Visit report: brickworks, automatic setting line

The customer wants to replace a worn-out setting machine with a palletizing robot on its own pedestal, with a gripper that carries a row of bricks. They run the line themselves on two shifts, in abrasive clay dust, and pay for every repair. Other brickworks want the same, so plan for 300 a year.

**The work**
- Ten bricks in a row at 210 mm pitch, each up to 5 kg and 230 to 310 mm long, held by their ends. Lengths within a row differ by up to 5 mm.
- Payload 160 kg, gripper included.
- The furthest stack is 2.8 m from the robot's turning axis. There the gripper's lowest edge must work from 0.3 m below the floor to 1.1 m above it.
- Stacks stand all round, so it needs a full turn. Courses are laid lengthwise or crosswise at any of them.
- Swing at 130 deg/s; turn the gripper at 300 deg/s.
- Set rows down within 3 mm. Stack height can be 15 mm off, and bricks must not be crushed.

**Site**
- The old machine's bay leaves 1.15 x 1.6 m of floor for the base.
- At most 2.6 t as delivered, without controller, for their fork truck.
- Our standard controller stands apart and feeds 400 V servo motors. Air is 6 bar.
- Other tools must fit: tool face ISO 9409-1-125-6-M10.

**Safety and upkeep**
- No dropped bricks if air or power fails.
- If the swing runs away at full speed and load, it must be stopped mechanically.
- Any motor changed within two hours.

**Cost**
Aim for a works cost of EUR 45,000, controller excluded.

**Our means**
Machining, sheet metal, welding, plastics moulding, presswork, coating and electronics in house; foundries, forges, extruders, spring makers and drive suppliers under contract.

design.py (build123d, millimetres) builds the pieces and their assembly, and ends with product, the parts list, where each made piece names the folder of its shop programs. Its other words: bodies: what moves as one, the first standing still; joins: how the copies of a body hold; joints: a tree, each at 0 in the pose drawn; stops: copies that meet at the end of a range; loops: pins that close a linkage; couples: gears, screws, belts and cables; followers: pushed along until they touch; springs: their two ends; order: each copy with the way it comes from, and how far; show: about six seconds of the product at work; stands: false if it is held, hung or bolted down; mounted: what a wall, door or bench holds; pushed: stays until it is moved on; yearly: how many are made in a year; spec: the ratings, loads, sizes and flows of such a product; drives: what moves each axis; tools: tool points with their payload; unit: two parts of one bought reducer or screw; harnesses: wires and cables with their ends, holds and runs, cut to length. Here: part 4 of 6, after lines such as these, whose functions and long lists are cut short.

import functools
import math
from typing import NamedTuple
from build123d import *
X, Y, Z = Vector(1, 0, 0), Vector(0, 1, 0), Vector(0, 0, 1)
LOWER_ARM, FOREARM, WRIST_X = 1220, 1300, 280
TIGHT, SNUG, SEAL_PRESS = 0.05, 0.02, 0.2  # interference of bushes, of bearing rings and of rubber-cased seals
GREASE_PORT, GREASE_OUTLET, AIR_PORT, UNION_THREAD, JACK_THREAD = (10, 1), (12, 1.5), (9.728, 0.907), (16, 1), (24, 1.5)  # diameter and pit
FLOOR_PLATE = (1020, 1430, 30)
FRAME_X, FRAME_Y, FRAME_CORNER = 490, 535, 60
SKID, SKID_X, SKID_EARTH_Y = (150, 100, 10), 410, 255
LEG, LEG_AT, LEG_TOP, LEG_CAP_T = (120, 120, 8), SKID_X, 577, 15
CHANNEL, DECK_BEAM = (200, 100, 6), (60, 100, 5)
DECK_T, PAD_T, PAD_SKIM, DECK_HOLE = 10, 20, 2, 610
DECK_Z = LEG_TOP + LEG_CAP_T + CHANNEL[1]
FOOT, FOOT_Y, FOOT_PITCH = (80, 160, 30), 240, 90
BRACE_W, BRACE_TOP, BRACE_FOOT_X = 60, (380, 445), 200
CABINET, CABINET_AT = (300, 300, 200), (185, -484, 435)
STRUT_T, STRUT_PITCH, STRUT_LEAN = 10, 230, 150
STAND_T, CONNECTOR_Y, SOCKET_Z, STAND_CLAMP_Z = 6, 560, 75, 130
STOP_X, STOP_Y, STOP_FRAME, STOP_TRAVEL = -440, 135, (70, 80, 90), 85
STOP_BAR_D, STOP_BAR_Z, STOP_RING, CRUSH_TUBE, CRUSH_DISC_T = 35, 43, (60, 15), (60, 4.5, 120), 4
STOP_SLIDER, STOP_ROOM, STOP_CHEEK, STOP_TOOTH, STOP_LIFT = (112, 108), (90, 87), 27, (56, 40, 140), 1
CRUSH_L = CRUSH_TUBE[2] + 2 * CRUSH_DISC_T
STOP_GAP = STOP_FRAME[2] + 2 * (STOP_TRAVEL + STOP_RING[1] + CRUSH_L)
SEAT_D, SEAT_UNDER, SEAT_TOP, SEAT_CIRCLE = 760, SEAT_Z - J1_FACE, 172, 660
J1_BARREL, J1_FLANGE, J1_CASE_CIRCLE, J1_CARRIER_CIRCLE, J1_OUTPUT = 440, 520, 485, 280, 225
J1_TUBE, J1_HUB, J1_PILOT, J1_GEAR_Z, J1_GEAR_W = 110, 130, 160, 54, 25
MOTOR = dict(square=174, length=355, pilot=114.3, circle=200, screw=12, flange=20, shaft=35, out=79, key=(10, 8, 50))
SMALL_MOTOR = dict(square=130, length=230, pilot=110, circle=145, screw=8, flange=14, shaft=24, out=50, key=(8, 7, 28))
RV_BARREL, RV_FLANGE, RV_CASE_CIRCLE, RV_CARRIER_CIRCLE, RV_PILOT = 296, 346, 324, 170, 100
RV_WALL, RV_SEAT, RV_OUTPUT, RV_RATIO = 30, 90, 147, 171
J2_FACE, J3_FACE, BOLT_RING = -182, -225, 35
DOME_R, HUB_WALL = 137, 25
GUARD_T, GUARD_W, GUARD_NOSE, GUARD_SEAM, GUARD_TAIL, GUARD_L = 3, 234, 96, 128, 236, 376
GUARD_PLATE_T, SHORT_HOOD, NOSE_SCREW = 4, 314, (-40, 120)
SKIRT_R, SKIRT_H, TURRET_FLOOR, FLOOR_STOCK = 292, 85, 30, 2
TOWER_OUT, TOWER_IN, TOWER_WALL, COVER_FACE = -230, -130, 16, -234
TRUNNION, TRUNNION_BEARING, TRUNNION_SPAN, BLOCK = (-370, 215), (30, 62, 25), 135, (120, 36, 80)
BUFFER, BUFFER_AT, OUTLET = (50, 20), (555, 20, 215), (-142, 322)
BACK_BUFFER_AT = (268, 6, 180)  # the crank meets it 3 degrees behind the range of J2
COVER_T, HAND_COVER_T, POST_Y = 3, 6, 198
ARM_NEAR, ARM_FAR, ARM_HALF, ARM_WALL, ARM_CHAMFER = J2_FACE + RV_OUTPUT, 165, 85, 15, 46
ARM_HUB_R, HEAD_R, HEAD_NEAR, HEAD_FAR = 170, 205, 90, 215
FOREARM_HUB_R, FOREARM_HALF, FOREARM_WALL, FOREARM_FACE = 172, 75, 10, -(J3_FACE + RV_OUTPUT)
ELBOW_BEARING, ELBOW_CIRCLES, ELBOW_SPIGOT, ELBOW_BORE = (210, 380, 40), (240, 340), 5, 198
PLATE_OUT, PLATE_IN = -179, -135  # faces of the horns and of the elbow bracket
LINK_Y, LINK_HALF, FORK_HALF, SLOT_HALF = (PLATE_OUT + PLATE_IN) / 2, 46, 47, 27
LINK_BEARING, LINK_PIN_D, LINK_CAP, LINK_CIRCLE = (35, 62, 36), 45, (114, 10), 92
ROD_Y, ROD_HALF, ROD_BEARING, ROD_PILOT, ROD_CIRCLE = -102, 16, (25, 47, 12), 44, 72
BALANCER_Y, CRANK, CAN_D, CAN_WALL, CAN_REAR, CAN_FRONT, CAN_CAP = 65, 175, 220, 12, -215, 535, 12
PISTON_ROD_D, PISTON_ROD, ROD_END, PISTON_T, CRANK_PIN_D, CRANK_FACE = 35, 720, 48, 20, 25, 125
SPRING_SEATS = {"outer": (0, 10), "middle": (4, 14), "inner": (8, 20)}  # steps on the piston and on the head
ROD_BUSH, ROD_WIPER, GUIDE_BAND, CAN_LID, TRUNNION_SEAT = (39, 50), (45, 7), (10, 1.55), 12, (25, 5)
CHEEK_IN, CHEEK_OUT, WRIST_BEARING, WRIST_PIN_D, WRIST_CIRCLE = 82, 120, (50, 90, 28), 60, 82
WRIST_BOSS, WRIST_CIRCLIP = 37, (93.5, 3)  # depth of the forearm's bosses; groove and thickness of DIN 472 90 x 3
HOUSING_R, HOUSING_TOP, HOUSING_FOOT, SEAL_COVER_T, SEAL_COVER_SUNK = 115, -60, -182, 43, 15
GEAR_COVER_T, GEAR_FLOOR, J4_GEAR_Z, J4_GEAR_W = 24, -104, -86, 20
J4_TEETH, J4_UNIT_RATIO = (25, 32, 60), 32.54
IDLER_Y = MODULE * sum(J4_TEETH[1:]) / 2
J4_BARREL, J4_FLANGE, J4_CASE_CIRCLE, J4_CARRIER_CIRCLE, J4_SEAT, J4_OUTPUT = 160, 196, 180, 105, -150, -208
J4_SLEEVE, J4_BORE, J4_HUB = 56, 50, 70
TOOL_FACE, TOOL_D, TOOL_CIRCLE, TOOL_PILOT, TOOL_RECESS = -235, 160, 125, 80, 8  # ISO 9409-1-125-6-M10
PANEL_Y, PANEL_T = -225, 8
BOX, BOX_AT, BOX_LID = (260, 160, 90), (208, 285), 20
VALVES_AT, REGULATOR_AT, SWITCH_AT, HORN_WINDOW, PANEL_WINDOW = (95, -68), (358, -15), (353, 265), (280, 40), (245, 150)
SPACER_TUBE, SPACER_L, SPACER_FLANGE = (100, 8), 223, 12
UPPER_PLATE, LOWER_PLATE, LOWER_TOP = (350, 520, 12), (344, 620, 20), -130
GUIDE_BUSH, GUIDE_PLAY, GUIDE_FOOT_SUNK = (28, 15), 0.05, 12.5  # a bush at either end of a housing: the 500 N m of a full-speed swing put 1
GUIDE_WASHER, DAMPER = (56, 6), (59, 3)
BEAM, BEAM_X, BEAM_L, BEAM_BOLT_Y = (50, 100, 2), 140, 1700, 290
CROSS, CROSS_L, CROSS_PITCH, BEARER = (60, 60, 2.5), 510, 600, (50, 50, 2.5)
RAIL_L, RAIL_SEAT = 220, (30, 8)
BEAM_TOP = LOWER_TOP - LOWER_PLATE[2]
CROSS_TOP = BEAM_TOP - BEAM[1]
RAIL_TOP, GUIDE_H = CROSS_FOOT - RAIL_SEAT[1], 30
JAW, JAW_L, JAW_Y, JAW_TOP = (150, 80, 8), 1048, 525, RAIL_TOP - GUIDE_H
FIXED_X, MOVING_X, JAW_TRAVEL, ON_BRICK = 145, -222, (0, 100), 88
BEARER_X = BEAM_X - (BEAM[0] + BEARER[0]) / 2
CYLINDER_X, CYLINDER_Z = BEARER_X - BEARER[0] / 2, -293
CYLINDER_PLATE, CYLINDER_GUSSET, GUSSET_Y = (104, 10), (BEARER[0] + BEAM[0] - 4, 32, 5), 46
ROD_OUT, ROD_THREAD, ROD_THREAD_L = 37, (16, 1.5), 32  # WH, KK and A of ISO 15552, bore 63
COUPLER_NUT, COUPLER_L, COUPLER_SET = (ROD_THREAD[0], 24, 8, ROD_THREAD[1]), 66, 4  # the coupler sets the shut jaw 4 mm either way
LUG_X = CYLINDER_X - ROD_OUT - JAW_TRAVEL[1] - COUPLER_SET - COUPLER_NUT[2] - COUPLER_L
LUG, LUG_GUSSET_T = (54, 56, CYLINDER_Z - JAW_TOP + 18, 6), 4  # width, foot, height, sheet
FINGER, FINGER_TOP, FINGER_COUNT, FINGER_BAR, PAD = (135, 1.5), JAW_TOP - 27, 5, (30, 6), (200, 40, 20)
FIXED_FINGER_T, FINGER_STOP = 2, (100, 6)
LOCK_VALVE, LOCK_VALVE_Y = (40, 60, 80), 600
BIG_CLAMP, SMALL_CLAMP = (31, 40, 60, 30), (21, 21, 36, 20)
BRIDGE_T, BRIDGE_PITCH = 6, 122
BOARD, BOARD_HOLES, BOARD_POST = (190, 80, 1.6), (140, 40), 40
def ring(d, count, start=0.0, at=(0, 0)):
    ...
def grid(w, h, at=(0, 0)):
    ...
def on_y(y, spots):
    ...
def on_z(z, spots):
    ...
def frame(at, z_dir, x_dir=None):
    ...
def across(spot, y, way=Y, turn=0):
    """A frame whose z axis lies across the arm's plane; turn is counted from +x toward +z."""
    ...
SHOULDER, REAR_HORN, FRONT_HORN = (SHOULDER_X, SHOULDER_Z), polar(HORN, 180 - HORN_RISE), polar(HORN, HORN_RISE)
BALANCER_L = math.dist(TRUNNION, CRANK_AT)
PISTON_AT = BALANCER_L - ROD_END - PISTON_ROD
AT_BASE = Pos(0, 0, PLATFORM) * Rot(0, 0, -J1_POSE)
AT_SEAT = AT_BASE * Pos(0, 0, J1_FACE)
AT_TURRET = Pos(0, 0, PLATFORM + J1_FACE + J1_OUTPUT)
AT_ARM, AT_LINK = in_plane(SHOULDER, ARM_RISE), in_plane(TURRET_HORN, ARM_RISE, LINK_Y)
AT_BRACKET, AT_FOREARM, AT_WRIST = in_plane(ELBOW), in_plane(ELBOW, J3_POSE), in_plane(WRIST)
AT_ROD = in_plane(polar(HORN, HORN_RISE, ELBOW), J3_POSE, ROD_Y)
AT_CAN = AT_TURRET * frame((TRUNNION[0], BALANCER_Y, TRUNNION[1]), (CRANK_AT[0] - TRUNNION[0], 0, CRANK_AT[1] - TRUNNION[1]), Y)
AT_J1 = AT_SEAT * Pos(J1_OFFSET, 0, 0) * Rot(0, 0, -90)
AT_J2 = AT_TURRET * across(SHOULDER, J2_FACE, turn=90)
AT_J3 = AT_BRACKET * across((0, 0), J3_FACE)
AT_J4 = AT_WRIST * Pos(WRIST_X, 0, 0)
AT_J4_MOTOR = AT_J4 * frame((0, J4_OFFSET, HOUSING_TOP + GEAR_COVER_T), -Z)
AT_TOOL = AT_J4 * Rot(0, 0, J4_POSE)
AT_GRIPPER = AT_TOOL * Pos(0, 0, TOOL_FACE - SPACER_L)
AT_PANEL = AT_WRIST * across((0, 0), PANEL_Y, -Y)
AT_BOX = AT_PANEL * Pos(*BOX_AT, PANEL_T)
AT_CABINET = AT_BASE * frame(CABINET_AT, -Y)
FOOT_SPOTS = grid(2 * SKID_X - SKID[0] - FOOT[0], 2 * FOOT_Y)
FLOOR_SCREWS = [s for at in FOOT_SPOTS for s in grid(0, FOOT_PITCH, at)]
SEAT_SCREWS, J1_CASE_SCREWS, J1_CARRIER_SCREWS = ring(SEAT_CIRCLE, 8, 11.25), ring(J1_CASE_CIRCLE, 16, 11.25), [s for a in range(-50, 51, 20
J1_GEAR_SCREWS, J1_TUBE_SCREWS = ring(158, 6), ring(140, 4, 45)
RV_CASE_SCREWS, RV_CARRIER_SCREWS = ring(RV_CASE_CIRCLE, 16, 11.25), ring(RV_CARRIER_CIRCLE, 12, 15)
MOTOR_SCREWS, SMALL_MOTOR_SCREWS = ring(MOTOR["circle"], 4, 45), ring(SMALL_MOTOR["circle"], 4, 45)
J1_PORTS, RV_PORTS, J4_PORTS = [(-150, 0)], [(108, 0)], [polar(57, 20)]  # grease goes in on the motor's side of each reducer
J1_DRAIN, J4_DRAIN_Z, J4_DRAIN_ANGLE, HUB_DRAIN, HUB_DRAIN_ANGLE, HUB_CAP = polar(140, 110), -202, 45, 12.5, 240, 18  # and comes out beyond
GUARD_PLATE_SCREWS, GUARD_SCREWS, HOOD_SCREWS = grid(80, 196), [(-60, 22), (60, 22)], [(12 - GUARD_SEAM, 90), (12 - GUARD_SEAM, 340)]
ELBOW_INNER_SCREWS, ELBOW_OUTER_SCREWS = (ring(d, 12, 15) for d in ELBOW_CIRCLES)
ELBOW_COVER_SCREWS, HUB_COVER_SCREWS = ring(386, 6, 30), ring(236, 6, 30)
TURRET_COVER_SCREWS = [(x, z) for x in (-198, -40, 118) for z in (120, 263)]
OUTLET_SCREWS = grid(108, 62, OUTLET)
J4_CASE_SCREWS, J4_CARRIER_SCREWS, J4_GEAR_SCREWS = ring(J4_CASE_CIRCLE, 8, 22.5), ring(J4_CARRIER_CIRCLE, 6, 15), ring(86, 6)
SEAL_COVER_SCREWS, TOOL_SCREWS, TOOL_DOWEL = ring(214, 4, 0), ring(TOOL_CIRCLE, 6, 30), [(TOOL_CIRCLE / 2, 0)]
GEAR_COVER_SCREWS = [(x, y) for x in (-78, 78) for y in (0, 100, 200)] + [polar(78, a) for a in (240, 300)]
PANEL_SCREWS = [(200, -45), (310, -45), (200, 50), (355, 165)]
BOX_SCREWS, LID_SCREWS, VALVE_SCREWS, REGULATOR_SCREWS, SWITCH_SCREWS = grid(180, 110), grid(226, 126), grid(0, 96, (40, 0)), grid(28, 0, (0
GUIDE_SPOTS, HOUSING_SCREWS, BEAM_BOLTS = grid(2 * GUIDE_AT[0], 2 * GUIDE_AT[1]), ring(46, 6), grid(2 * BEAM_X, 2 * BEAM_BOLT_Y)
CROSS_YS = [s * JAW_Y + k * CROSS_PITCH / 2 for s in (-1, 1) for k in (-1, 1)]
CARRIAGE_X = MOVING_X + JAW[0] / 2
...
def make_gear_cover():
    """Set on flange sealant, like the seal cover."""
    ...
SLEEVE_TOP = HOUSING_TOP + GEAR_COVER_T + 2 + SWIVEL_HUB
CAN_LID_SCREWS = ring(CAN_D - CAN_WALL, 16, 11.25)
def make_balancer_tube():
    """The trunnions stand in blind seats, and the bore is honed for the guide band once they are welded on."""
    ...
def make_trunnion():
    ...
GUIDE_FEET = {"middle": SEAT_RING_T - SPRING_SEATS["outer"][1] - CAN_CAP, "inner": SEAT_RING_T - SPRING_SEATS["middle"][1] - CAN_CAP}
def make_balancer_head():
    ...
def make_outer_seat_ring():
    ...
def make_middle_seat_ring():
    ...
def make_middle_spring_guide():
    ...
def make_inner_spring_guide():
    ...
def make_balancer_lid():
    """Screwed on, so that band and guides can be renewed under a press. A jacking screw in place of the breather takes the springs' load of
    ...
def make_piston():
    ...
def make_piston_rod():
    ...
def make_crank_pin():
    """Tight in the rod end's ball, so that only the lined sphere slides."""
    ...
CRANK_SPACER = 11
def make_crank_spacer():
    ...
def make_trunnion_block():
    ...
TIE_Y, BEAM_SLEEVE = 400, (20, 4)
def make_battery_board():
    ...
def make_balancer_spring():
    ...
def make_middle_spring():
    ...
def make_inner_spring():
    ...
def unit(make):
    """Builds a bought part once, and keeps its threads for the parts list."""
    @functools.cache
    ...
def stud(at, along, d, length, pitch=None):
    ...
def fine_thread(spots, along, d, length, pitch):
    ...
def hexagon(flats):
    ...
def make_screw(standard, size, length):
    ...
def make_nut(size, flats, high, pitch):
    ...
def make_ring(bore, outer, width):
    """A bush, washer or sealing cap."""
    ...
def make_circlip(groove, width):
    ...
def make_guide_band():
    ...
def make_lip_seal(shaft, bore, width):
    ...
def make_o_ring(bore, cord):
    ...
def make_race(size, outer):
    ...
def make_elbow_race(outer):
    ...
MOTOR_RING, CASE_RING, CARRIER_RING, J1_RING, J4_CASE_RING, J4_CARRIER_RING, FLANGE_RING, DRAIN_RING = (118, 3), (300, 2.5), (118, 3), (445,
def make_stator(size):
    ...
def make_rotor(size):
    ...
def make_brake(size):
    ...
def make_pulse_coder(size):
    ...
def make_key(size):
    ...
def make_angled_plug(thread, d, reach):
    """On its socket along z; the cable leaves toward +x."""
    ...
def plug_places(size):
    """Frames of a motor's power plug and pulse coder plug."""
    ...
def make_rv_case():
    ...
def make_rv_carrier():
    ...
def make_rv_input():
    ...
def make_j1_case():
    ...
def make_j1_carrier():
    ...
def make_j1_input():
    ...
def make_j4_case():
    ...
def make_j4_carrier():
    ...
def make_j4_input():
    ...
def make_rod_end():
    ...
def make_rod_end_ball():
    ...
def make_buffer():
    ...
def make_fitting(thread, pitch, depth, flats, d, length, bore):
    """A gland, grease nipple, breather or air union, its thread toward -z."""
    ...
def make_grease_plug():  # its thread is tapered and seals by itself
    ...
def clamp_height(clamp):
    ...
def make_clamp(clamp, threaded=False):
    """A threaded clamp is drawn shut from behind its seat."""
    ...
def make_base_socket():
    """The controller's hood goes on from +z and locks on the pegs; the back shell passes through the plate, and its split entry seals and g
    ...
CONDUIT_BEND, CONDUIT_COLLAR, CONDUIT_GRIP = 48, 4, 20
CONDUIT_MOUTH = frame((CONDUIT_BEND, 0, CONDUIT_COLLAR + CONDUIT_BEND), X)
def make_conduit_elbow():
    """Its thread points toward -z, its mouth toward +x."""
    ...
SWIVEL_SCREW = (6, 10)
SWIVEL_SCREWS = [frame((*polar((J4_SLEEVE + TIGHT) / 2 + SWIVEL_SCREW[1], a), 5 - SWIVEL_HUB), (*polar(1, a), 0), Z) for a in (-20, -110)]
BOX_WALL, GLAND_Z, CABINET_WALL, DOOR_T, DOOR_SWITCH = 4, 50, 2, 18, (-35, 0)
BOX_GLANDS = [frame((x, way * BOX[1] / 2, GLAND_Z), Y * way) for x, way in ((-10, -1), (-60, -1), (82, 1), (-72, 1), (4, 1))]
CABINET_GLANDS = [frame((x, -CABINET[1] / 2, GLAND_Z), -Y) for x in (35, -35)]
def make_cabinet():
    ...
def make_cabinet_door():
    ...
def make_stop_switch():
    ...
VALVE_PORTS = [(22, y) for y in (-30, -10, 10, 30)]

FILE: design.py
def make_valve_bank():
    with BuildPart() as bank:
        prism(rect(-45, 75, -55, 55, 3), 0, 20)
        for x, y in VALVE_PORTS:
            prism(rect(-40, 70, y - 9, y + 9, 2), 20, 50)
            prism(rect(-95, -40, y - 8, y + 8, 2), 22, 46)
            prism(disc(7, (x, y)), 50, 60)
        add([rod((75, 0, 10), X, 16, 12), rod((-15, 55, 10), Y, 14, 10)])
        cleared(on_z(0, VALVE_SCREWS), Z, 5, 20)
    return bank.part


def make_regulator():
    with BuildPart() as regulator:
        prism(rect(-22, 22, -22, 40, 3), 0, 3)
        prism(centred(42, 42, 4), 3, 48)
        turned((0, 48), (25, 48, 5), (25, 68, 1), (22, 68), (22, 66), (0, 66))
        add([rod((0, -21, 26), -Y, 36, 40), rod((0, -61, 26), -Y, 20, 50), rod((-32, 0, 26), X, 16, 78)])
        add(rod((37, 0, 26), -Y, 14, 20))  # push-in elbow
        cleared(on_z(0, REGULATOR_SCREWS), Z, 5, 3)
    return regulator.part


def make_pressure_switch():
    with BuildPart() as switch:
        prism(centred(26, 110, 3), 0, 5)
        prism(centred(26, 70, 3), 5, 70)
        add([rod((13, 22, 50), X, 22, 36), rod((38, 22, 50), Y, 20, 110)])
        cleared(on_z(0, SWITCH_SCREWS), Z, 5, 5)
    return switch.part


CYLINDER_L = 121 + JAW_TRAVEL[1]
CYLINDER_PORTS, JAW_SENSOR_Z = (20, CYLINDER_L - 20), 60 + ON_BRICK  # the sensor is set to where the piston stands on a brick


@unit
def make_cylinder():
    """ISO 15552, 63 x 100; the rod leaves toward -z."""
    with BuildPart() as barrel:
        prism(centred(69, 69, 12), 0, CYLINDER_L)
        for z in (0, CYLINDER_L - 36):
            prism(centred(75, 75, 6), z, z + 36)
        prism(disc(22.5), -20, 0)
        add([rod((37, 0, z), X, 14, 16) for z in CYLINDER_PORTS])
        add(spun([(0, -20), (10.03, -20), (10.03, 40), (31.5, 40), (31.5, 80 + JAW_TRAVEL[1]), (0, 80 + JAW_TRAVEL[1])]), mode=Mode.SUBTRACT)
        tapped(on_z(0, CYLINDER_SCREWS), Z, 8, 16)
    return barrel.part


@unit
def make_cylinder_rod():
    shoulder, piston = -ROD_OUT - JAW_TRAVEL[1], 40
    with BuildPart() as bar:
        turned((0, shoulder), (10, shoulder, 0.5), (10, piston), (31.45, piston), (31.45, piston + 40), (0, piston + 40))
        stud((0, 0, shoulder), -Z, ROD_THREAD[0], ROD_THREAD_L, ROD_THREAD[1])
    return bar.part


@unit
def make_rod_coupler():  # its socket floats and tilts in its body
    with BuildPart() as coupler:
        prism(hexagon(24), 0, COUPLER_L)
        turned((0, 14), (20, 14, 2), (20, 44, 2), (0, 44))
        fine_thread([(0, 0, COUPLER_L)], -Z, ROD_THREAD[0], 26, ROD_THREAD[1])
        tapped([(0, 0, 0)], Z, 12, 24)
    return coupler.part


LOCK_PORTS, LOCK_PORT_Y = [(-10, 66), (10, 66)], LOCK_VALVE[1] / 2 + 14


def make_lock_valve():
    """Air comes in at -y and goes on to the cylinder at +y."""
    w, l, h = LOCK_VALVE
    with BuildPart() as valve:
        prism(centred(w, l + 30, 3), 0, 4)
        prism(centred(w, l, 3), 4, h)
        add([rod(s, Y, 14, 2 * LOCK_PORT_Y) for s in on_y(-LOCK_PORT_Y, LOCK_PORTS)])
        for x, _ in LOCK_PORTS:
            prism(Pos(x, 0) * hexagon(14), h, h + 6)
        cleared(on_z(0, LOCK_VALVE_SCREWS), Z, 4, 4)
    return valve.part


def make_jaw_sensor():
    with BuildPart() as sensor:
        prism(rect(34.5, 42, 10, 18), JAW_SENSOR_Z - 15, JAW_SENSOR_Z + 15)
    return sensor.part


def make_float_sensor():
    w, h, t = SENSOR
    with BuildPart() as sensor:
        prism(centred(w, h, 2), 0, t)
        cleared(on_z(t, SENSOR_SCREWS), -Z, 3, t, sunk=4)
    return sensor.part


ELBOW_PORT = (24, 0, 15)


@unit
def make_push_in_elbow():
    with BuildPart() as elbow:
        prism(hexagon(14), 0, 6)
        turned((0, 6), (7, 6), (7, 23, 2), (0, 23))
        add(rod((0, 0, ELBOW_PORT[2]), X, 13, ELBOW_PORT[0]))
        stud((0, 0, 0), -Z, AIR_PORT[0], 8, AIR_PORT[1])
        add([rod((0, 0, -8), Z, 6, 26), rod((0, 0, ELBOW_PORT[2]), X, 5.5, ELBOW_PORT[0])], mode=Mode.SUBTRACT)
    return elbow.part


def make_rail():
    with BuildPart() as rail:
        extrude(Plane.YZ * outline((-10, 0), (10, 0), (10, 8), (8, 10), (10, 12), (10, 17.5), (-10, 17.5), (-10, 12), (-8, 10), (-10, 8)), RAIL_L / 2, both=True)
        cleared(on_z(17.5, RAIL_SCREWS), -Z, 5, 17.5, sunk=8.5)
    return rail.part


@unit
def make_carriage():
    with BuildPart() as carriage:
        prism(centred(92, 44), 4.6, GUIDE_H)
        extrude(Plane.YZ * outline((-10.03, 0), (10.03, 0), (10.03, 8), (8.03, 10), (10.03, 12), (10.03, 17.55), (-10.03, 17.55), (-10.03, 12), (-8.03, 10), (-10.03, 8)), 50, both=True, mode=Mode.SUBTRACT)
        tapped(on_z(GUIDE_H, CARRIAGE_SCREWS), -Z, 5, 10)
    return carriage.part


def make_tube_plug():
    w, _, wall = CROSS
    with BuildPart() as plug:
        add(drafted(centred(w, w, 2 * wall), 0, 5, 2, 0))
        prism(centred(w - 2 * (wall - TIGHT), w - 2 * (wall - TIGHT), wall), -14, 0)
        prism(centred(w - 2 * wall - 5, w - 2 * wall - 5, 2), -14, 0, Mode.SUBTRACT)
    return plug.part


# ---------------------------------------------------------------- where the copies stand
def at_spots(place, spots, out=Z):
    return [place * frame(s, out) for s in spots]


def up(z):
    return Pos(0, 0, z)


DRIVES, RV_DRIVES = [AT_J1, AT_J2, AT_J3], [AT_J2, AT_J3]
AT_J4_ROTOR = AT_J4_MOTOR * Rot(0, 0, 90)
AT_IDLER = AT_J4 * Pos(0, IDLER_Y, GEAR_FLOOR - 1)
AT_STATOR, AT_ROTOR = AT_J4 * up(SLEEVE_TOP), AT_TOOL * up(SLEEVE_TOP)
GUARD_ON, HOOD_ON = frame((GUARD_NOSE, 0, -GUARD_END), -X, -Y), frame((-GUARD_TAIL, 0, -GUARD_END), X, Y)
LINK_PINS = [AT_LINK * across((x, 0), 0) for x in (0, LOWER_ARM)]
ROD_PINS = [link * across(FRONT_HORN, PLATE_IN) for link in (AT_BRACKET, AT_WRIST)]
WRIST_PINS = [AT_WRIST * across((0, 0), -way * CHEEK_OUT, Y * way) for way in (1, -1)]
BLOCKS = [AT_TURRET * across(TRUNNION, BALANCER_Y + way * TRUNNION_SPAN, Y * -way, 90 - 90 * way) for way in (-1, 1)]
TRUNNION_RACES = [block * up(-TRUNNION_BEARING[2] / 2) for block in BLOCKS]
AT_STOP = AT_BASE * Pos(STOP_X, STOP_Y, DECK_Z + DECK_T)
AT_STOP_BAR = AT_STOP * across((0, STOP_BAR_Z), 0, -Y)
CRUSH_TUBES = [AT_STOP_BAR * frame(way * STOP_GAP / 2, -way) for way in (Z, -Z)]
AT_CRANK_PIN, AT_OUTLET = AT_ARM * across((0, CRANK), CRANK_FACE, -Y), AT_TURRET * across(OUTLET, COVER_FACE - COVER_T, -Y, 90)
AT_ELBOW_BEARING, AT_ELBOW_COVER = across((0, 0), FOREARM_FACE), AT_ARM * across((LOWER_ARM, 0), HEAD_FAR)
AT_CONNECTORS = AT_BASE * across((0, SOCKET_Z), CONNECTOR_Y - 2 * STAND_T, -Y)
SOCKETS = [AT_CONNECTORS * frame((x, 0, -STAND_T), -Z) for x in (POWER_X, SIGNAL_X)]
EARTHS = [AT_CONNECTORS * Pos(EARTH_X, 0, 0), AT_TURRET * TURRET_EARTH, AT_BASE * frame((SKID_X + SKID[0] / 2, SKID_EARTH_Y, SKID[1] / 2), X)]
ARM_EARTHS = at_spots(AT_BASE, on_y(CONNECTOR_Y - 2 * STAND_T, EARTH_ROW), -Y)
OUTLET_WASHERS = [AT_TURRET * frame(spot, -Y) for spot in on_y(COVER_FACE - COVER_T, OUTLET_SCREWS)]  # they bite through the paint and earth the plate
AT_DOOR = AT_CABINET * up(CABINET[2] - DOOR_T)
AT_STOP_SWITCH = AT_DOOR * Pos(*DOOR_SWITCH, DOOR_T)
AT_VALVES, AT_REGULATOR, AT_PRESSURE_SWITCH = (AT_PANEL * Pos(*spot, PANEL_T) for spot in (VALVES_AT, REGULATOR_AT, SWITCH_AT))
AT_VALVE_BOARD, AT_BATTERY_BOARD = AT_BOX * up(BOX_WALL + BOARD_POST), AT_CABINET * up(CABINET_WALL + BOARD_POST)
BRIDGES = [AT_LINK * place for place in LINK_CLAMPS]
CLAMPS = [AT_BASE * STAND_CLAMP, *(AT_TURRET * p for p in TURRET_CLAMPS), *(AT_ARM * p for p in ARM_CLAMPS), *(p * up(BRIDGE_T) for p in BRIDGES), AT_BRACKET * BRACKET_CLAMP]
FOREARM_COVERS = [AT_FOREARM * place for place in HAND_HOLES]
HOSE_CLAMPS = [*(AT_PANEL * p for p in PANEL_CLAMPS), AT_GRIPPER * GRIPPER_CLAMP]
PLUGS = [drive * p for drive in DRIVES for p in plug_places("large")] + [AT_J4_MOTOR * p for p in plug_places("small")]
GLANDS = [*(AT_CABINET * p for p in CABINET_GLANDS), *(AT_BOX * p for p in BOX_GLANDS)]
JAW_YS = (-JAW_Y, JAW_Y)
CYLINDERS = [AT_GRIPPER * frame((CYLINDER_X, y, CYLINDER_Z), X, Y * math.copysign(1, y)) for y in JAW_YS]
RAILS, CARRIAGES = ([AT_GRIPPER * frame((x, y, RAIL_TOP), -Z) for y in CROSS_YS] for x in (RAIL_X, CARRIAGE_X))
LOCK_VALVES = [AT_GRIPPER * frame((BEARER_X, way * LOCK_VALVE_Y, CROSS_TOP + BEARER[1]), Z, X * way) for way in (-1, 1)]
FINGERS = [AT_GRIPPER * frame((x, y, FINGER_TOP), X) for x in (FIXED_X - FIXED_FINGER_T, MOVING_X - FINGER[1]) for y in JAW_YS]
LUGS = [AT_GRIPPER * Pos(LUG_X + LUG[3], y, JAW_TOP) * Rot(0, 0, 90) for y in JAW_YS]
GUIDES = at_spots(AT_GRIPPER, on_z(0, GUIDE_SPOTS))
TIE_MOUNTS = [AT_GRIPPER * frame((BEAM_X, way * TIE_Y, BEAM_TOP), Z, Y * -way) for way in (-1, 1)] + [AT_GRIPPER * frame((*SIDE_TIE, LOWER_TOP), Z, Y)]
AT_DISTRIBUTOR, POSTS = AT_GRIPPER * Pos(*DISTRIBUTOR_AT, LOWER_TOP), [AT_GRIPPER * post for post in SENSOR_POSTS]
INLETS, OUTLETS = ([AT_DISTRIBUTOR * frame(s, way) for s in on_y(way.Y * DISTRIBUTOR[1] / 2, DISTRIBUTOR_PORTS)] for way in (Y, -Y))
PADS = [fingers * frame((x, PAD[1] / 2 - FINGER[0], z), X) for fingers, z in zip(FINGERS, [-PAD[2] / 2] * 2 + [FINGER[1] + PAD[2] / 2] * 2) for x in FINGER_XS]  # facing each other, 225 to 325 apart
NIPPLES = [*at_spots(AT_SEAT, on_z(0, J1_PORTS), -Z), *(p for drive in RV_DRIVES for p in at_spots(drive, on_z(0, RV_PORTS), -Z)), *at_spots(AT_J4, on_z(HOUSING_TOP + GEAR_COVER_T, J4_PORTS))]
DRAINS = [AT_TURRET * Pos(*J1_DRAIN, TURRET_FLOOR + FLOOR_STOCK), AT_ARM * ARM_DRAIN, AT_FOREARM * FOREARM_DRAIN, AT_J4 * Rot(0, 0, J4_DRAIN_ANGLE) * frame((HOUSING_R, 0, J4_DRAIN_Z), X)]
FLOAT_SENSORS = [post * ON_POST for post in POSTS]
LINK_RACES = [pin * up(-LINK_BEARING[2] / 2) for pin in LINK_PINS]
ROD_RACES = [pin * up(ROD_SHOULDER + z) for pin in ROD_PINS for z in (0, ROD_BEARING[2])]
WRIST_RACES = [pin * up(CHEEK_OUT - FOREARM_FACE) for pin in WRIST_PINS]
IDLER_RACES = [AT_IDLER * up(IDLER_COLLAR + z) for z in (0, IDLER_BEARING[2])]
J1_GEAR_BEARING, J4_GEAR_BEARING = (J1_HUB, 165, 18), (J4_HUB, 90, 10)
NIPPLE, GLAND, LONG_GLAND, UNION = (*GREASE_PORT, 8, 12, 7, 16, 2), (16, 1.5, 8, 22, 20, 26, 7), (16, 1.5, 8, 24, 24, 105, 7), (*UNION_THREAD, 24, 19, 17, 24, 7)
PUSH_IN, BREATHER = (*AIR_PORT, 8, 14, 13, 18, 6), (*JACK_THREAD, 12, 27, 24, 20, 16)
WELD_NUT, ROD_NUT, OUTLET_NUT = (6, 11, 5, 1), (24, 36, 12, 2), (32, 38, 6, 1.5)
MOTOR_PLUG = (23, 28, 36)
CAP, BUTTON, GRUB = "ISO4762", "ISO7380", "ISO4026"


def each(places, spots, out=Z):
    return [p for place in places for p in at_spots(place, spots, out)]


def on_guard_sides(spots, inside=0):
    return [p for drive in DRIVES for way in (-1, 1) for p in at_spots(drive, on_y(way * (GUARD_W / 2 - inside), [(x, -z) for x, z in spots]), Y * way)]


# name: standard, size, length, places. Cap screws are of class 12.9, button heads of 10.9; all but those on serrated washers are set with medium threadlocker.
SCREWS = {
    "Floor screw": (CAP, 20, 55, at_spots(AT_BASE, on_z(FOOT[2], FLOOR_SCREWS))),
    "Brace screw": (CAP, 12, 20, [AT_BASE * across(BRACE_TOP, LEG_AT - LEG[1] / 2 - STRUT_T, -Y)]),
    "Stop bar screw": (CAP, 16, 55, [AT_STOP_BAR * frame(way * (STOP_GAP / 2 + STOP_CHEEK), way) for way in (Z, -Z)]),
    "Stand screw": (CAP, 8, 16, at_spots(AT_BASE, on_z(STAND_T, shifted(STAND_SCREWS, (0, STAND_Y)) + shifted(CONNECTOR_SCREWS, (0, CONNECTOR_Y))))),
    "Socket screw": (CAP, 4, 10, each(SOCKETS, on_z(4, SOCKET_SCREWS))),
    "Earth screw": (CAP, 6, 8, [place * up(2) for place in EARTHS]),
    "Arm earth screw": (CAP, 6, 8, [place * up(2) for place in ARM_EARTHS]),
    "Cabinet screw": (CAP, 8, 10, at_spots(AT_CABINET, on_z(CABINET_WALL, grid(STRUT_PITCH, STRUT_PITCH)))),
    "Board screw": (CAP, 3, 8, each([AT_BATTERY_BOARD, AT_VALVE_BOARD], on_z(BOARD[2], grid(*BOARD_HOLES)))),
    "Seat screw": (CAP, 16, 60, at_spots(AT_SEAT, on_z(SEAT_TOP - 4, SEAT_SCREWS))),
    "J1 case screw": (CAP, 12, 50, at_spots(AT_SEAT, on_z(SEAT_TOP + 30, J1_CASE_SCREWS))),
    "J1 gear screw": (CAP, 8, 40, at_spots(AT_SEAT, on_z(J1_GEAR_Z, J1_GEAR_SCREWS), -Z)),
    "J1 pinion screw": (CAP, 12, 25, [AT_J1 * up(MOTOR["out"] + 7)]),
    "J1 carrier screw": (CAP, 16, 55, at_spots(AT_TURRET, on_z(TURRET_FLOOR, J1_CARRIER_SCREWS))),
    "Tube screw": (CAP, 6, 20, at_spots(AT_TURRET, on_z(10, J1_TUBE_SCREWS))),
    "Motor screw": (CAP, 12, 35, each(DRIVES, on_z(-MOTOR["flange"], MOTOR_SCREWS), -Z)),
    "Guard plate screw": (CAP, 6, 12, each(DRIVES, on_z(-GUARD_PLATE_T, GUARD_PLATE_SCREWS), -Z)),
    "Guard screw": (BUTTON, 6, 12, on_guard_sides(GUARD_SCREWS)),
    "Hood screw": (BUTTON, 6, 12, on_guard_sides(HOOD_SCREWS)),
    "Nose screw": (BUTTON, 6, 8, [drive * GUARD_ON * frame((*NOSE_SCREW, 0), -Z) for drive in DRIVES]),
    "Case screw": (CAP, 12, 80, each(RV_DRIVES, on_z(BOLT_RING, RV_CASE_SCREWS), -Z)),
    "Carrier screw": (CAP, 16, 50, at_spots(AT_ARM, on_y(ARM_NEAR + HUB_WALL, RV_CARRIER_SCREWS), Y) + at_spots(AT_FOREARM, on_y(HUB_WALL - FOREARM_FACE, RV_CARRIER_SCREWS), Y)),
    "Draw screw": (CAP, 12, 80, [drive * up(140) for drive in RV_DRIVES]),
    "Turret cover screw": (CAP, 6, 12, at_spots(AT_TURRET, on_y(COVER_FACE - COVER_T, TURRET_COVER_SCREWS), -Y)),
    "Outlet screw": (CAP, 6, 10, [place * up(1) for place in OUTLET_WASHERS]),
    "Block screw": (CAP, 16, 100, each(BLOCKS, on_y(BLOCK[2] / 2, BLOCK_SCREWS), Y)),
    "Piston screw": (CAP, 20, 50, [AT_CAN * frame((0, 0, PISTON_AT - PISTON_T), -Z)]),
    "Balancer lid screw": (CAP, 6, 30, at_spots(AT_CAN, on_z(CAN_REAR - CAN_LID, CAN_LID_SCREWS), -Z)),
    "Crank pin screw": (CAP, 6, 16, at_spots(AT_CRANK_PIN, on_z(-6, grid(42, 0)), -Z)),
    "Hub cover screw": (CAP, 6, 12, at_spots(AT_ARM, on_y(ARM_FAR + COVER_T, HUB_COVER_SCREWS), Y)),
    "Elbow cover screw": (CAP, 6, 20, at_spots(AT_ELBOW_COVER, on_z(ELBOW_COVER_SEAT, ELBOW_COVER_SCREWS))),
    "Elbow outer screw": (CAP, 12, 50, at_spots(AT_ARM * Pos(LOWER_ARM, 0, 0) * AT_ELBOW_BEARING, on_z(ELBOW_BEARING[2] + HUB_WALL, ELBOW_OUTER_SCREWS))),
    "Elbow inner screw": (CAP, 12, 60, at_spots(AT_FOREARM * AT_ELBOW_BEARING, on_z(ELBOW_BEARING[2], ELBOW_INNER_SCREWS))),
    "Forearm cover screw": (BUTTON, 6, 16, each(FOREARM_COVERS, on_z(-HAND_COVER_T, HAND_HOLE_SCREWS), -Z)),
    "Link cap screw": (CAP, 8, 25, each(LINK_PINS, on_z(-FORK_HALF - LINK_CAP[1], ring(LINK_CIRCLE, 8, 22.5)), -Z)),
    "Link end screw": (CAP, 12, 30, [pin * up(FORK_HALF + 7) for pin in LINK_PINS]),
    "Rod pin screw": (CAP, 8, 20, each(ROD_PINS, on_z(ROD_FLANGE - 8, ring(ROD_CIRCLE, 8)))),
    "Rod end screw": (BUTTON, 8, 20, [pin * up(ROD_SHOULDER + 2 * ROD_BEARING[2] + 4) for pin in ROD_PINS]),
    "Wrist pin screw": (CAP, 8, 25, each(WRIST_PINS, on_z(-10, ring(WRIST_CIRCLE, 6)), -Z)),
    "J4 case screw": (CAP, 8, 40, at_spots(AT_J4, on_z(J4_SEAT - 22, J4_CASE_SCREWS), -Z)),
    "J4 gear screw": (CAP, 5, 30, at_spots(AT_J4, on_z(J4_GEAR_Z + J4_GEAR_W, J4_GEAR_SCREWS))),
    "J4 pinion screw": (BUTTON, 8, 20, [AT_J4_ROTOR * up(SMALL_MOTOR["out"] + 5)]),
    "J4 motor screw": (CAP, 8, 30, at_spots(AT_J4_MOTOR, on_z(-SMALL_MOTOR["flange"], SMALL_MOTOR_SCREWS), -Z)),
    "Gear cover screw": (CAP, 6, 35, at_spots(AT_J4, on_z(HOUSING_TOP + GEAR_COVER_T, GEAR_COVER_SCREWS))),
    "Seal cover screw": (CAP, 6, 40, at_spots(AT_J4, on_z(HOUSING_FOOT - SEAL_COVER_T + SEAL_COVER_SUNK, SEAL_COVER_SCREWS), -Z)),
    "Flange screw": (CAP, 10, 35, at_spots(AT_TOOL, on_z(TOOL_FACE + 12, J4_CARRIER_SCREWS), -Z)),
    "Union screw": (GRUB, *SWIVEL_SCREW, [AT_ROTOR * place for place in SWIVEL_SCREWS]),
    "Tool screw": (CAP, 10, 25, at_spots(AT_TOOL, on_z(TOOL_FACE - SPACER_FLANGE, TOOL_SCREWS), -Z)),
    "Spacer screw": (CAP, 10, 25, at_spots(AT_GRIPPER, on_z(-UPPER_PLATE[2], SPACER_SCREWS), -Z)),
    "Panel screw": (CAP, 8, 70, at_spots(AT_PANEL, on_z(PANEL_T, PANEL_SCREWS))),
    "Box screw": (CAP, 5, 10, at_spots(AT_BOX, on_z(BOX_WALL, BOX_SCREWS))),
    "Lid screw": (CAP, 6, 25, at_spots(AT_BOX, on_z(BOX[2] - 7, LID_SCREWS))),
    "Valve screw": (CAP, 5, 25, at_spots(AT_VALVES, on_z(20, VALVE_SCREWS))),
    "Regulator screw": (CAP, 5, 10, at_spots(AT_REGULATOR, on_z(3, REGULATOR_SCREWS)) + at_spots(AT_PRESSURE_SWITCH, on_z(5, SWITCH_SCREWS))),
    "Bridge screw": (CAP, 6, 16, each(BRIDGES, on_z(BRIDGE_T, grid(0, BRIDGE_PITCH)))),
    "Clamp screw": (CAP, 6, 70, each(CLAMPS, on_z(clamp_height(BIG_CLAMP), grid(0, BIG_CLAMP[2])))),

    "Hose clamp screw": (CAP, 6, 45, each(HOSE_CLAMPS, on_z(clamp_height(SMALL_CLAMP), grid(0, SMALL_CLAMP[2])))),
    "Forearm clamp screw": (CAP, 6, 45, each(FOREARM_COVERS, on_z(-HAND_COVER_T, grid(0, SMALL_CLAMP[2])), -Z)),
    "Housing screw": (CAP, 5, 20, each(GUIDES, on_z(-5.5, HOUSING_SCREWS))),
    "Guide top screw": (BUTTON, 10, 20, [guide * up(DAMPER[1] + GUIDE_WASHER[1]) for guide in GUIDES]),
    "Guide foot screw": (CAP, 12, 25, at_spots(AT_GRIPPER, on_z(BEAM_TOP + GUIDE_FOOT_SUNK, GUIDE_SPOTS), -Z)),
    "Beam bolt": (CAP, 10, 130, at_spots(AT_GRIPPER, on_z(LOWER_TOP, BEAM_BOLTS))),
    "Tie mount screw": (CAP, 3, 8, [mount * up(3) for mount in TIE_MOUNTS]),
    "Distributor screw": (CAP, 6, 30, at_spots(AT_DISTRIBUTOR, on_z(-LOWER_PLATE[2], DISTRIBUTOR_SCREWS), -Z)),
    "Post screw": (CAP, 6, 16, each(POSTS, on_z(POST[2], POST_SCREWS))),
    "Sensor screw": (CAP, 3, 12, each(FLOAT_SENSORS, on_z(SENSOR[2] - 4, SENSOR_SCREWS))),
    "Rail screw": (CAP, 5, 20, each(RAILS, on_z(9, RAIL_SCREWS))),
    "Carriage screw": (CAP, 5, 16, each(CARRIAGES, on_z(GUIDE_H + JAW[2], CARRIAGE_SCREWS))),
    "Jaw screw": (CAP, 8, 25, at_spots(AT_GRIPPER, on_z(JAW_TOP - JAW[2], [s for y in CROSS_YS for s in shifted(JAW_BLOCK_SCREWS, (FIXED_X + JAW[0] / 2, y))]), -Z)),
    "Finger screw": (BUTTON, 8, 16, each(FINGERS[:2], on_z(-FINGER_BAR[1], FINGER_SCREWS), -Z)),
    "Finger stop screw": (BUTTON, 8, 25, each(FINGERS[2:], on_z(-FINGER_BAR[1] - FINGER_STOP[1], FINGER_SCREWS), -Z)),
    "Lock valve screw": (CAP, 4, 10, each(LOCK_VALVES, on_z(4, LOCK_VALVE_SCREWS))),
    "Cylinder screw": (CAP, 8, 25, each(CYLINDERS, on_z(-CYLINDER_PLATE[1], CYLINDER_SCREWS), -Z)),
    "Lug screw": (CAP, 6, 16, each(LUGS, on_z(-JAW[2], LUG_SCREWS), -Z)),
    "Cylinder rod screw": (CAP, 12, 25, each(LUGS, [(0, 2 * LUG[3], CYLINDER_Z - JAW_TOP)], Y)),
}


def screws(name):
    *kind, places = SCREWS[name]
    return copies(places, make_screw(*kind))


def copies(places, piece):
    return [place * piece for place in places]


if __name__ == "__main__":
    assembly = Compound(children=[
        AT_BASE * up(-FLOOR_PLATE[2]) * make_floor_plate(),  # Floor plate-1
        *copies([AT_BASE * Rot(0, 0, a) * frame((SKID_X, 0, SKID[1] / 2), -Y) for a in (180, 0)], make_skid()),  # Skid
        *copies(at_spots(AT_BASE, on_z(0, FOOT_SPOTS)), make_foot()),  # Foot
        *copies([AT_BASE * Pos(x, y, (SKID[1] + LEG_TOP) / 2) * Rot(0, 0, 180 * (y < 0)) for x, y in grid(2 * LEG_AT, 2 * LEG_AT)], make_leg()),  # Leg
        *copies([AT_BASE * frame((0, 0, LEG_TOP + LEG_CAP_T * (x != y)), Z * x * y, X * x) for x, y in grid(2, 2)], make_leg_cap()),  # Leg cap
        *copies([AT_BASE * Rot(0, 0, a) * Pos(0, FRAME_Y - CHANNEL[0] / 2, LEG_TOP + LEG_CAP_T) for a in (180, 0)], make_fork_channel()),  # Fork channel
        *copies(at_spots(AT_BASE, on_y(0, grid(2 * FRAME_X - DECK_BEAM[0], 0, (0, DECK_Z - DECK_BEAM[1] / 2))), -Y), make_deck_beam()),  # Deck beam
        AT_BASE * up(DECK_Z) * make_deck(),  # Deck-1
        AT_BASE * up(DECK_Z + DECK_T) * make_seat_pad(),  # Seat pad-1
        AT_BASE * across((0, 0), LEG_AT - LEG[1] / 2, -Y) * make_brace(),  # Brace-1
        AT_STOP_BAR * make_stop_frame(),  # Stop frame-1
        AT_STOP_BAR * make_stop_bar(),  # Stop bar-1
        AT_STOP * make_stop_slider(),  # Stop slider-1
        *copies(CRUSH_TUBES, make_crush_tube()),  # Crush tube
        *copies([tube * up(z) for tube in CRUSH_TUBES for z in (0, CRUSH_L - CRUSH_DISC_T)], make_crush_disc()),  # Crush disc
        *copies([tube * up(CRUSH_L) for tube in CRUSH_TUBES], make_ring(STOP_BAR_D - 0.8, *STOP_RING)),  # Stop ring
        *copies(at_spots(AT_BASE, on_y(CABINET_AT[1] + STRUT_T, grid(STRUT_PITCH, 0, (CABINET_AT[0], 0))), -Y), make_cabinet_strut()),  # Cabinet strut
        AT_CABINET * make_cabinet(),  # Cabinet-1
        AT_DOOR * make_cabinet_door(),  # Cabinet door-1
        AT_STOP_SWITCH * make_stop_switch(),  # Stop switch-1
        AT_STOP_SWITCH * up(-CABINET_WALL - 5) * make_nut(22, 27, 5, 1),  # Switch nut-1
        AT_BATTERY_BOARD * make_battery_board(),  # Battery board-1
        AT_BASE * Pos(0, STAND_Y, 0) * make_clamp_stand(),  # Clamp stand-1
        AT_BASE * Pos(0, CONNECTOR_Y, 0) * make_connector_plate(),  # Connector plate-1
        SOCKETS[0] * make_base_socket(),  # Base socket-1
        SOCKETS[1] * make_base_socket(),  # Signal socket-1
        AT_CONNECTORS * Pos(AIR_X, 0, 0) * make_fitting(*UNION),  # Air union-1
        *copies([place * up(1) for place in EARTHS] + OUTLET_WASHERS + [place * up(1) for place in ARM_EARTHS], make_ring(6.4, 11, 1)),  # Earth lock washer
        AT_SEAT * make_j1_seat(),  # J1 seat-1
        AT_SEAT * up(7) * make_lip_seal(J1_TUBE, 150, 13),  # J1 tube seal-1
        AT_SEAT * up(22) * make_race(J1_GEAR_BEARING, True),  # J1 gear bearing outer-1
        AT_SEAT * up(22) * make_race(J1_GEAR_BEARING, False),  # J1 gear bearing inner-1
        AT_SEAT * make_j1_case(),  # J1 reducer case-1
        AT_TURRET * up(-J1_OUTPUT) * make_j1_carrier(),  # J1 reducer carrier-1
        AT_SEAT * make_j1_input(),  # J1 reducer input-1
        AT_SEAT * up(J1_GEAR_Z) * make_j1_centre_gear(),  # J1 centre gear-1
        AT_J1 * make_j1_pinion(),  # J1 pinion-1
        AT_TURRET * make_j1_cable_tube(),  # J1 cable tube-1
        *copies(DRIVES, make_stator("large")),  # Motor stator
        *copies(DRIVES, make_rotor("large")),  # Motor rotor
        *copies(DRIVES, make_brake("large")),  # Motor brake
        *copies(DRIVES, make_pulse_coder("large")),  # Pulse coder
        *copies(DRIVES, make_key("large")),  # Motor key
        *copies([motor * up(-0.3 * MOTOR_RING[1]) for motor in (*DRIVES, AT_J4_MOTOR)], make_o_ring(*MOTOR_RING)),  # Motor O-ring
        *copies(PLUGS, make_angled_plug(*MOTOR_PLUG)),  # Motor plug
        *copies([drive * frame((0, 0, 0), -Z) for drive in DRIVES], make_guard_plate()),  # Guard plate
        *copies([drive * GUARD_ON for drive in DRIVES], make_guard()),  # Guard
        *copies([drive * GUARD_ON * frame((-GUARD_W / 2, 0, 0), X) for drive in DRIVES], make_guard_side()),  # Guard side
        *copies([drive * HOOD_ON for drive in DRIVES[:2]], make_short_guard_hood()),  # Short guard hood
        AT_J3 * HOOD_ON * make_guard_hood(),  # Guard hood-1
        *copies(on_guard_sides(GUARD_SCREWS, GUARD_T + GUARD_PLATE_T + WELD_NUT[2]) + on_guard_sides(HOOD_SCREWS, 2 * GUARD_T + WELD_NUT[2]), make_nut(*WELD_NUT)),  # Weld nut
        AT_TURRET * make_turret(),  # Turret-1
        AT_TURRET * across((0, 0), COVER_FACE, -Y) * make_turret_cover(),  # Turret cover-1
        AT_TURRET * across(OUTLET, COVER_FACE, -Y) * make_outlet_plate(),  # Outlet plate-1
        AT_OUTLET * make_conduit_elbow(),  # Conduit elbow-1
        AT_OUTLET * up(-COVER_T - 6) * make_nut(*OUTLET_NUT),  # Outlet nut-1
        AT_OUTLET * CONDUIT_MOUTH * make_ring(BIG_CLAMP[0], 48, CONDUIT_GRIP),  # Conduit grip-1
        *copies([AT_TURRET * Pos(BUFFER_AT), AT_TURRET * Pos(BACK_BUFFER_AT), *(AT_BRACKET * place for place in J3_BUFFERS)], make_buffer()),  # Buffer
        *copies(RV_DRIVES, make_rv_case()),  # Reducer case
        *copies([AT_ARM * across((0, 0), J2_FACE), AT_FOREARM * across((0, 0), J3_FACE)], make_rv_carrier()),  # Reducer carrier
        *copies(RV_DRIVES, make_rv_input()),  # Reducer input
        *copies([drive * up(RV_SEAT + 0.3 * CASE_RING[1]) for drive in RV_DRIVES], make_o_ring(*CASE_RING)),  # Case O-ring
        *copies([face * up(-0.3 * CARRIER_RING[1]) for face in (*(drive * up(RV_OUTPUT) for drive in RV_DRIVES), AT_TURRET)], make_o_ring(*CARRIER_RING)),  # Carrier O-ring
        *copies([drive * up(RV_OUTPUT + HUB_CAP) for drive in RV_DRIVES], make_ring(0, RV_PILOT + SEAL_PRESS, 10)),  # Sealing cap
        AT_ARM * make_lower_arm(),  # Lower arm-1
        AT_ARM * across((0, 0), ARM_FAR) * make_hub_cover(),  # Hub cover-1
        AT_ELBOW_COVER * make_elbow_cover(),  # Elbow cover-1
        AT_ARM * Pos(LOWER_ARM, 0, 0) * AT_ELBOW_BEARING * make_elbow_race(True),  # Elbow bearing outer-1
        AT_FOREARM * AT_ELBOW_BEARING * make_elbow_race(False),  # Elbow bearing inner-1
        *copies(BLOCKS, make_trunnion_block()),  # Trunnion block
        *copies(TRUNNION_RACES, make_race(TRUNNION_BEARING, True)),  # Trunnion bearing outer
        *copies(TRUNNION_RACES, make_race(TRUNNION_BEARING, False)),  # Trunnion bearing inner
        AT_CAN * make_balancer_tube(),  # Balancer tube-1
        *copies([AT_CAN * frame((0, 0, 0), way) for way in (-X, X)], make_trunnion()),  # Trunnion
        AT_CAN * up(CAN_FRONT) * make_balancer_head(),  # Balancer head-1
        AT_CAN * up(CAN_FRONT - ROD_BUSH[1]) * make_ring(PISTON_ROD_D + 0.06, ROD_BUSH[0] + TIGHT, ROD_BUSH[1]),  # Rod bush-1
        AT_CAN * up(CAN_FRONT + 10 - ROD_WIPER[1]) * make_ring(PISTON_ROD_D, ROD_WIPER[0] + SEAL_PRESS, ROD_WIPER[1]),  # Rod wiper-1
        AT_CAN * up(CAN_FRONT + GUIDE_FEET["middle"]) * make_middle_spring_guide(),  # Middle spring guide-1
        AT_CAN * up(CAN_FRONT + GUIDE_FEET["middle"]) * make_outer_seat_ring(),  # Outer seat ring-1
        AT_CAN * up(CAN_FRONT + GUIDE_FEET["inner"]) * make_inner_spring_guide(),  # Inner spring guide-1
        AT_CAN * up(CAN_FRONT + GUIDE_FEET["inner"]) * make_middle_seat_ring(),  # Middle seat ring-1
        AT_CAN * up(CAN_REAR) * make_balancer_lid(),  # Balancer lid-1
        AT_CAN * frame((0, 0, CAN_REAR - CAN_LID), -Z) * make_fitting(*BREATHER),  # Breather-1
        AT_CAN * up(PISTON_AT) * make_balancer_spring(),  # Balancer spring-1
        AT_CAN * up(PISTON_AT + SPRING_SEATS["middle"][0]) * make_middle_spring(),  # Middle spring-1
        AT_CAN * up(PISTON_AT + SPRING_SEATS["inner"][0]) * make_inner_spring(),  # Inner spring-1
        AT_CAN * up(BALANCER_L - ROD_END) * make_nut(*ROD_NUT),  # Rod end nut-1
        AT_CAN * up(PISTON_AT) * make_piston(),  # Piston-1
        AT_CAN * up(PISTON_AT - (PISTON_T + GUIDE_BAND[0]) / 2 + 0.15) * make_guide_band(),  # Guide band-1
        AT_CAN * up(PISTON_AT) * make_piston_rod(),  # Piston rod-1
        AT_CAN * up(BALANCER_L) * make_rod_end(),  # Rod end-1
        AT_ARM * across((0, CRANK), BALANCER_Y) * make_rod_end_ball(),  # Rod end ball-1
        AT_CRANK_PIN * make_crank_pin(),  # Crank pin-1
        *copies([AT_ARM * across((0, CRANK), BALANCER_Y + y) for y in (-10 - CRANK_SPACER, 10)], make_crank_spacer()),  # Crank spacer
        AT_LINK * make_rear_link(),  # Rear link-1
        *copies(LINK_PINS, make_link_pin()),  # Link pin
        *copies(LINK_PINS, make_link_sleeve()),  # Link sleeve
        *copies([*(pin * up(FORK_HALF + 1) for pin in LINK_PINS), AT_J1 * up(MOTOR["out"] + 1)], make_large_end_washer()),  # Large end washer
        *copies(LINK_RACES, make_race(LINK_BEARING, True)),  # Link bearing outer
        *copies(LINK_RACES, make_race(LINK_BEARING, False)),  # Link bearing inner
        *copies([pin * up(LINK_BEARING[2] / 2) for pin in LINK_PINS], make_circlip(LINK_BEARING[1] + 3, 2)),  # Link circlip
        *copies(BRIDGES, make_clamp_bridge()),  # Clamp bridge
        *copies(CLAMPS, make_clamp(BIG_CLAMP)),  # Cable clamp
        AT_BRACKET * make_elbow_bracket(),  # Elbow bracket-1
        AT_FOREARM * make_forearm(),  # Forearm-1
        *copies([place * up(-HAND_COVER_T) for place in FOREARM_COVERS], make_forearm_cover()),  # Forearm cover
        *copies(FOREARM_COVERS, make_clamp(SMALL_CLAMP, True)),  # Forearm clamp
        AT_ROD * make_front_rod(),  # Front rod-1
        *copies(ROD_PINS, make_rod_pin()),  # Rod pin
        *copies(ROD_RACES, make_race(ROD_BEARING, True)),  # Rod bearing outer
        *copies(ROD_RACES, make_race(ROD_BEARING, False)),  # Rod bearing inner
        *copies([last * up(ROD_BEARING[2]) for last in ROD_RACES[1::2]], make_circlip(ROD_BEARING[1] + 2.5, 1.75)),  # Rod circlip
        *copies([*(last * up(ROD_BEARING[2]) for last in ROD_RACES[1::2]), AT_J4_ROTOR * up(SMALL_MOTOR["out"] + 1)], make_small_end_washer()),  # Small end washer
        AT_WRIST * make_wrist_body(),  # Wrist body-1
        *copies(WRIST_PINS, make_wrist_pin()),  # Wrist pin
        *copies(WRIST_RACES, make_race(WRIST_BEARING, True)),  # Wrist bearing outer
        *copies(WRIST_RACES, make_race(WRIST_BEARING, False)),  # Wrist bearing inner
        *copies([place * up(WRIST_BEARING[2]) for place in WRIST_RACES], make_circlip(*WRIST_CIRCLIP)),  # Wrist circlip
        AT_J4 * make_j4_case(),  # J4 reducer case-1
        AT_TOOL * make_j4_carrier(),  # J4 reducer carrier-1
        AT_J4 * make_j4_input(),  # J4 reducer input-1
        AT_J4 * up(J4_GEAR_Z) * make_j4_centre_gear(),  # J4 centre gear-1
        AT_IDLER * make_idler_shaft(),  # Idler shaft-1
        AT_J4 * Pos(0, IDLER_Y, J4_GEAR_Z) * Rot(0, 0, 180 / J4_TEETH[1]) * make_j4_idler(),  # J4 idler-1
        *copies(IDLER_RACES, make_race(IDLER_BEARING, True)),  # Idler bearing outer
        *copies(IDLER_RACES, make_race(IDLER_BEARING, False)),  # Idler bearing inner
        AT_IDLER * make_idler_spacer(),  # Idler spacer-1
        AT_J4 * up(HOUSING_TOP) * make_gear_cover(),  # Gear cover-1
        AT_J4 * up(HOUSING_TOP) * make_race(J4_GEAR_BEARING, True),  # J4 gear bearing outer-1
        AT_J4 * up(HOUSING_TOP) * make_race(J4_GEAR_BEARING, False),  # J4 gear bearing inner-1
        AT_J4 * frame((0, 0, HOUSING_TOP + 20), -Z) * make_lip_seal(J4_SLEEVE, 80, 8),  # Sleeve seal-1
        AT_J4_MOTOR * make_stator("small"),  # J4 motor stator-1
        AT_J4_ROTOR * make_rotor("small"),  # J4 motor rotor-1
        AT_J4_MOTOR * make_brake("small"),  # J4 motor brake-1
        AT_J4_MOTOR * make_pulse_coder("small"),  # J4 pulse coder-1
        AT_J4_ROTOR * make_key("small"),  # J4 motor key-1
        AT_J4_ROTOR * make_j4_pinion(),  # J4 pinion-1
        *copies(NIPPLES, make_fitting(*NIPPLE)),  # Grease nipple
        *copies(DRAINS, make_grease_plug()),  # Grease plug
        AT_TURRET * Pos(*J1_DRAIN, -0.3 * DRAIN_RING[1]) * make_o_ring(*DRAIN_RING),  # Grease way O-ring-1
        AT_SEAT * up(SEAT_TOP + 0.3 * J1_RING[1]) * make_o_ring(*J1_RING),  # J1 case O-ring-1
        AT_J4 * up(J4_SEAT - 0.3 * J4_CASE_RING[1]) * make_o_ring(*J4_CASE_RING),  # J4 case O-ring-1
        AT_J4 * up(J4_OUTPUT + 0.3 * J4_CARRIER_RING[1]) * make_o_ring(*J4_CARRIER_RING),  # J4 carrier O-ring-1
        AT_J4 * up(J4_OUTPUT + 0.3 * FLANGE_RING[1]) * make_o_ring(*FLANGE_RING),  # Flange O-ring-1
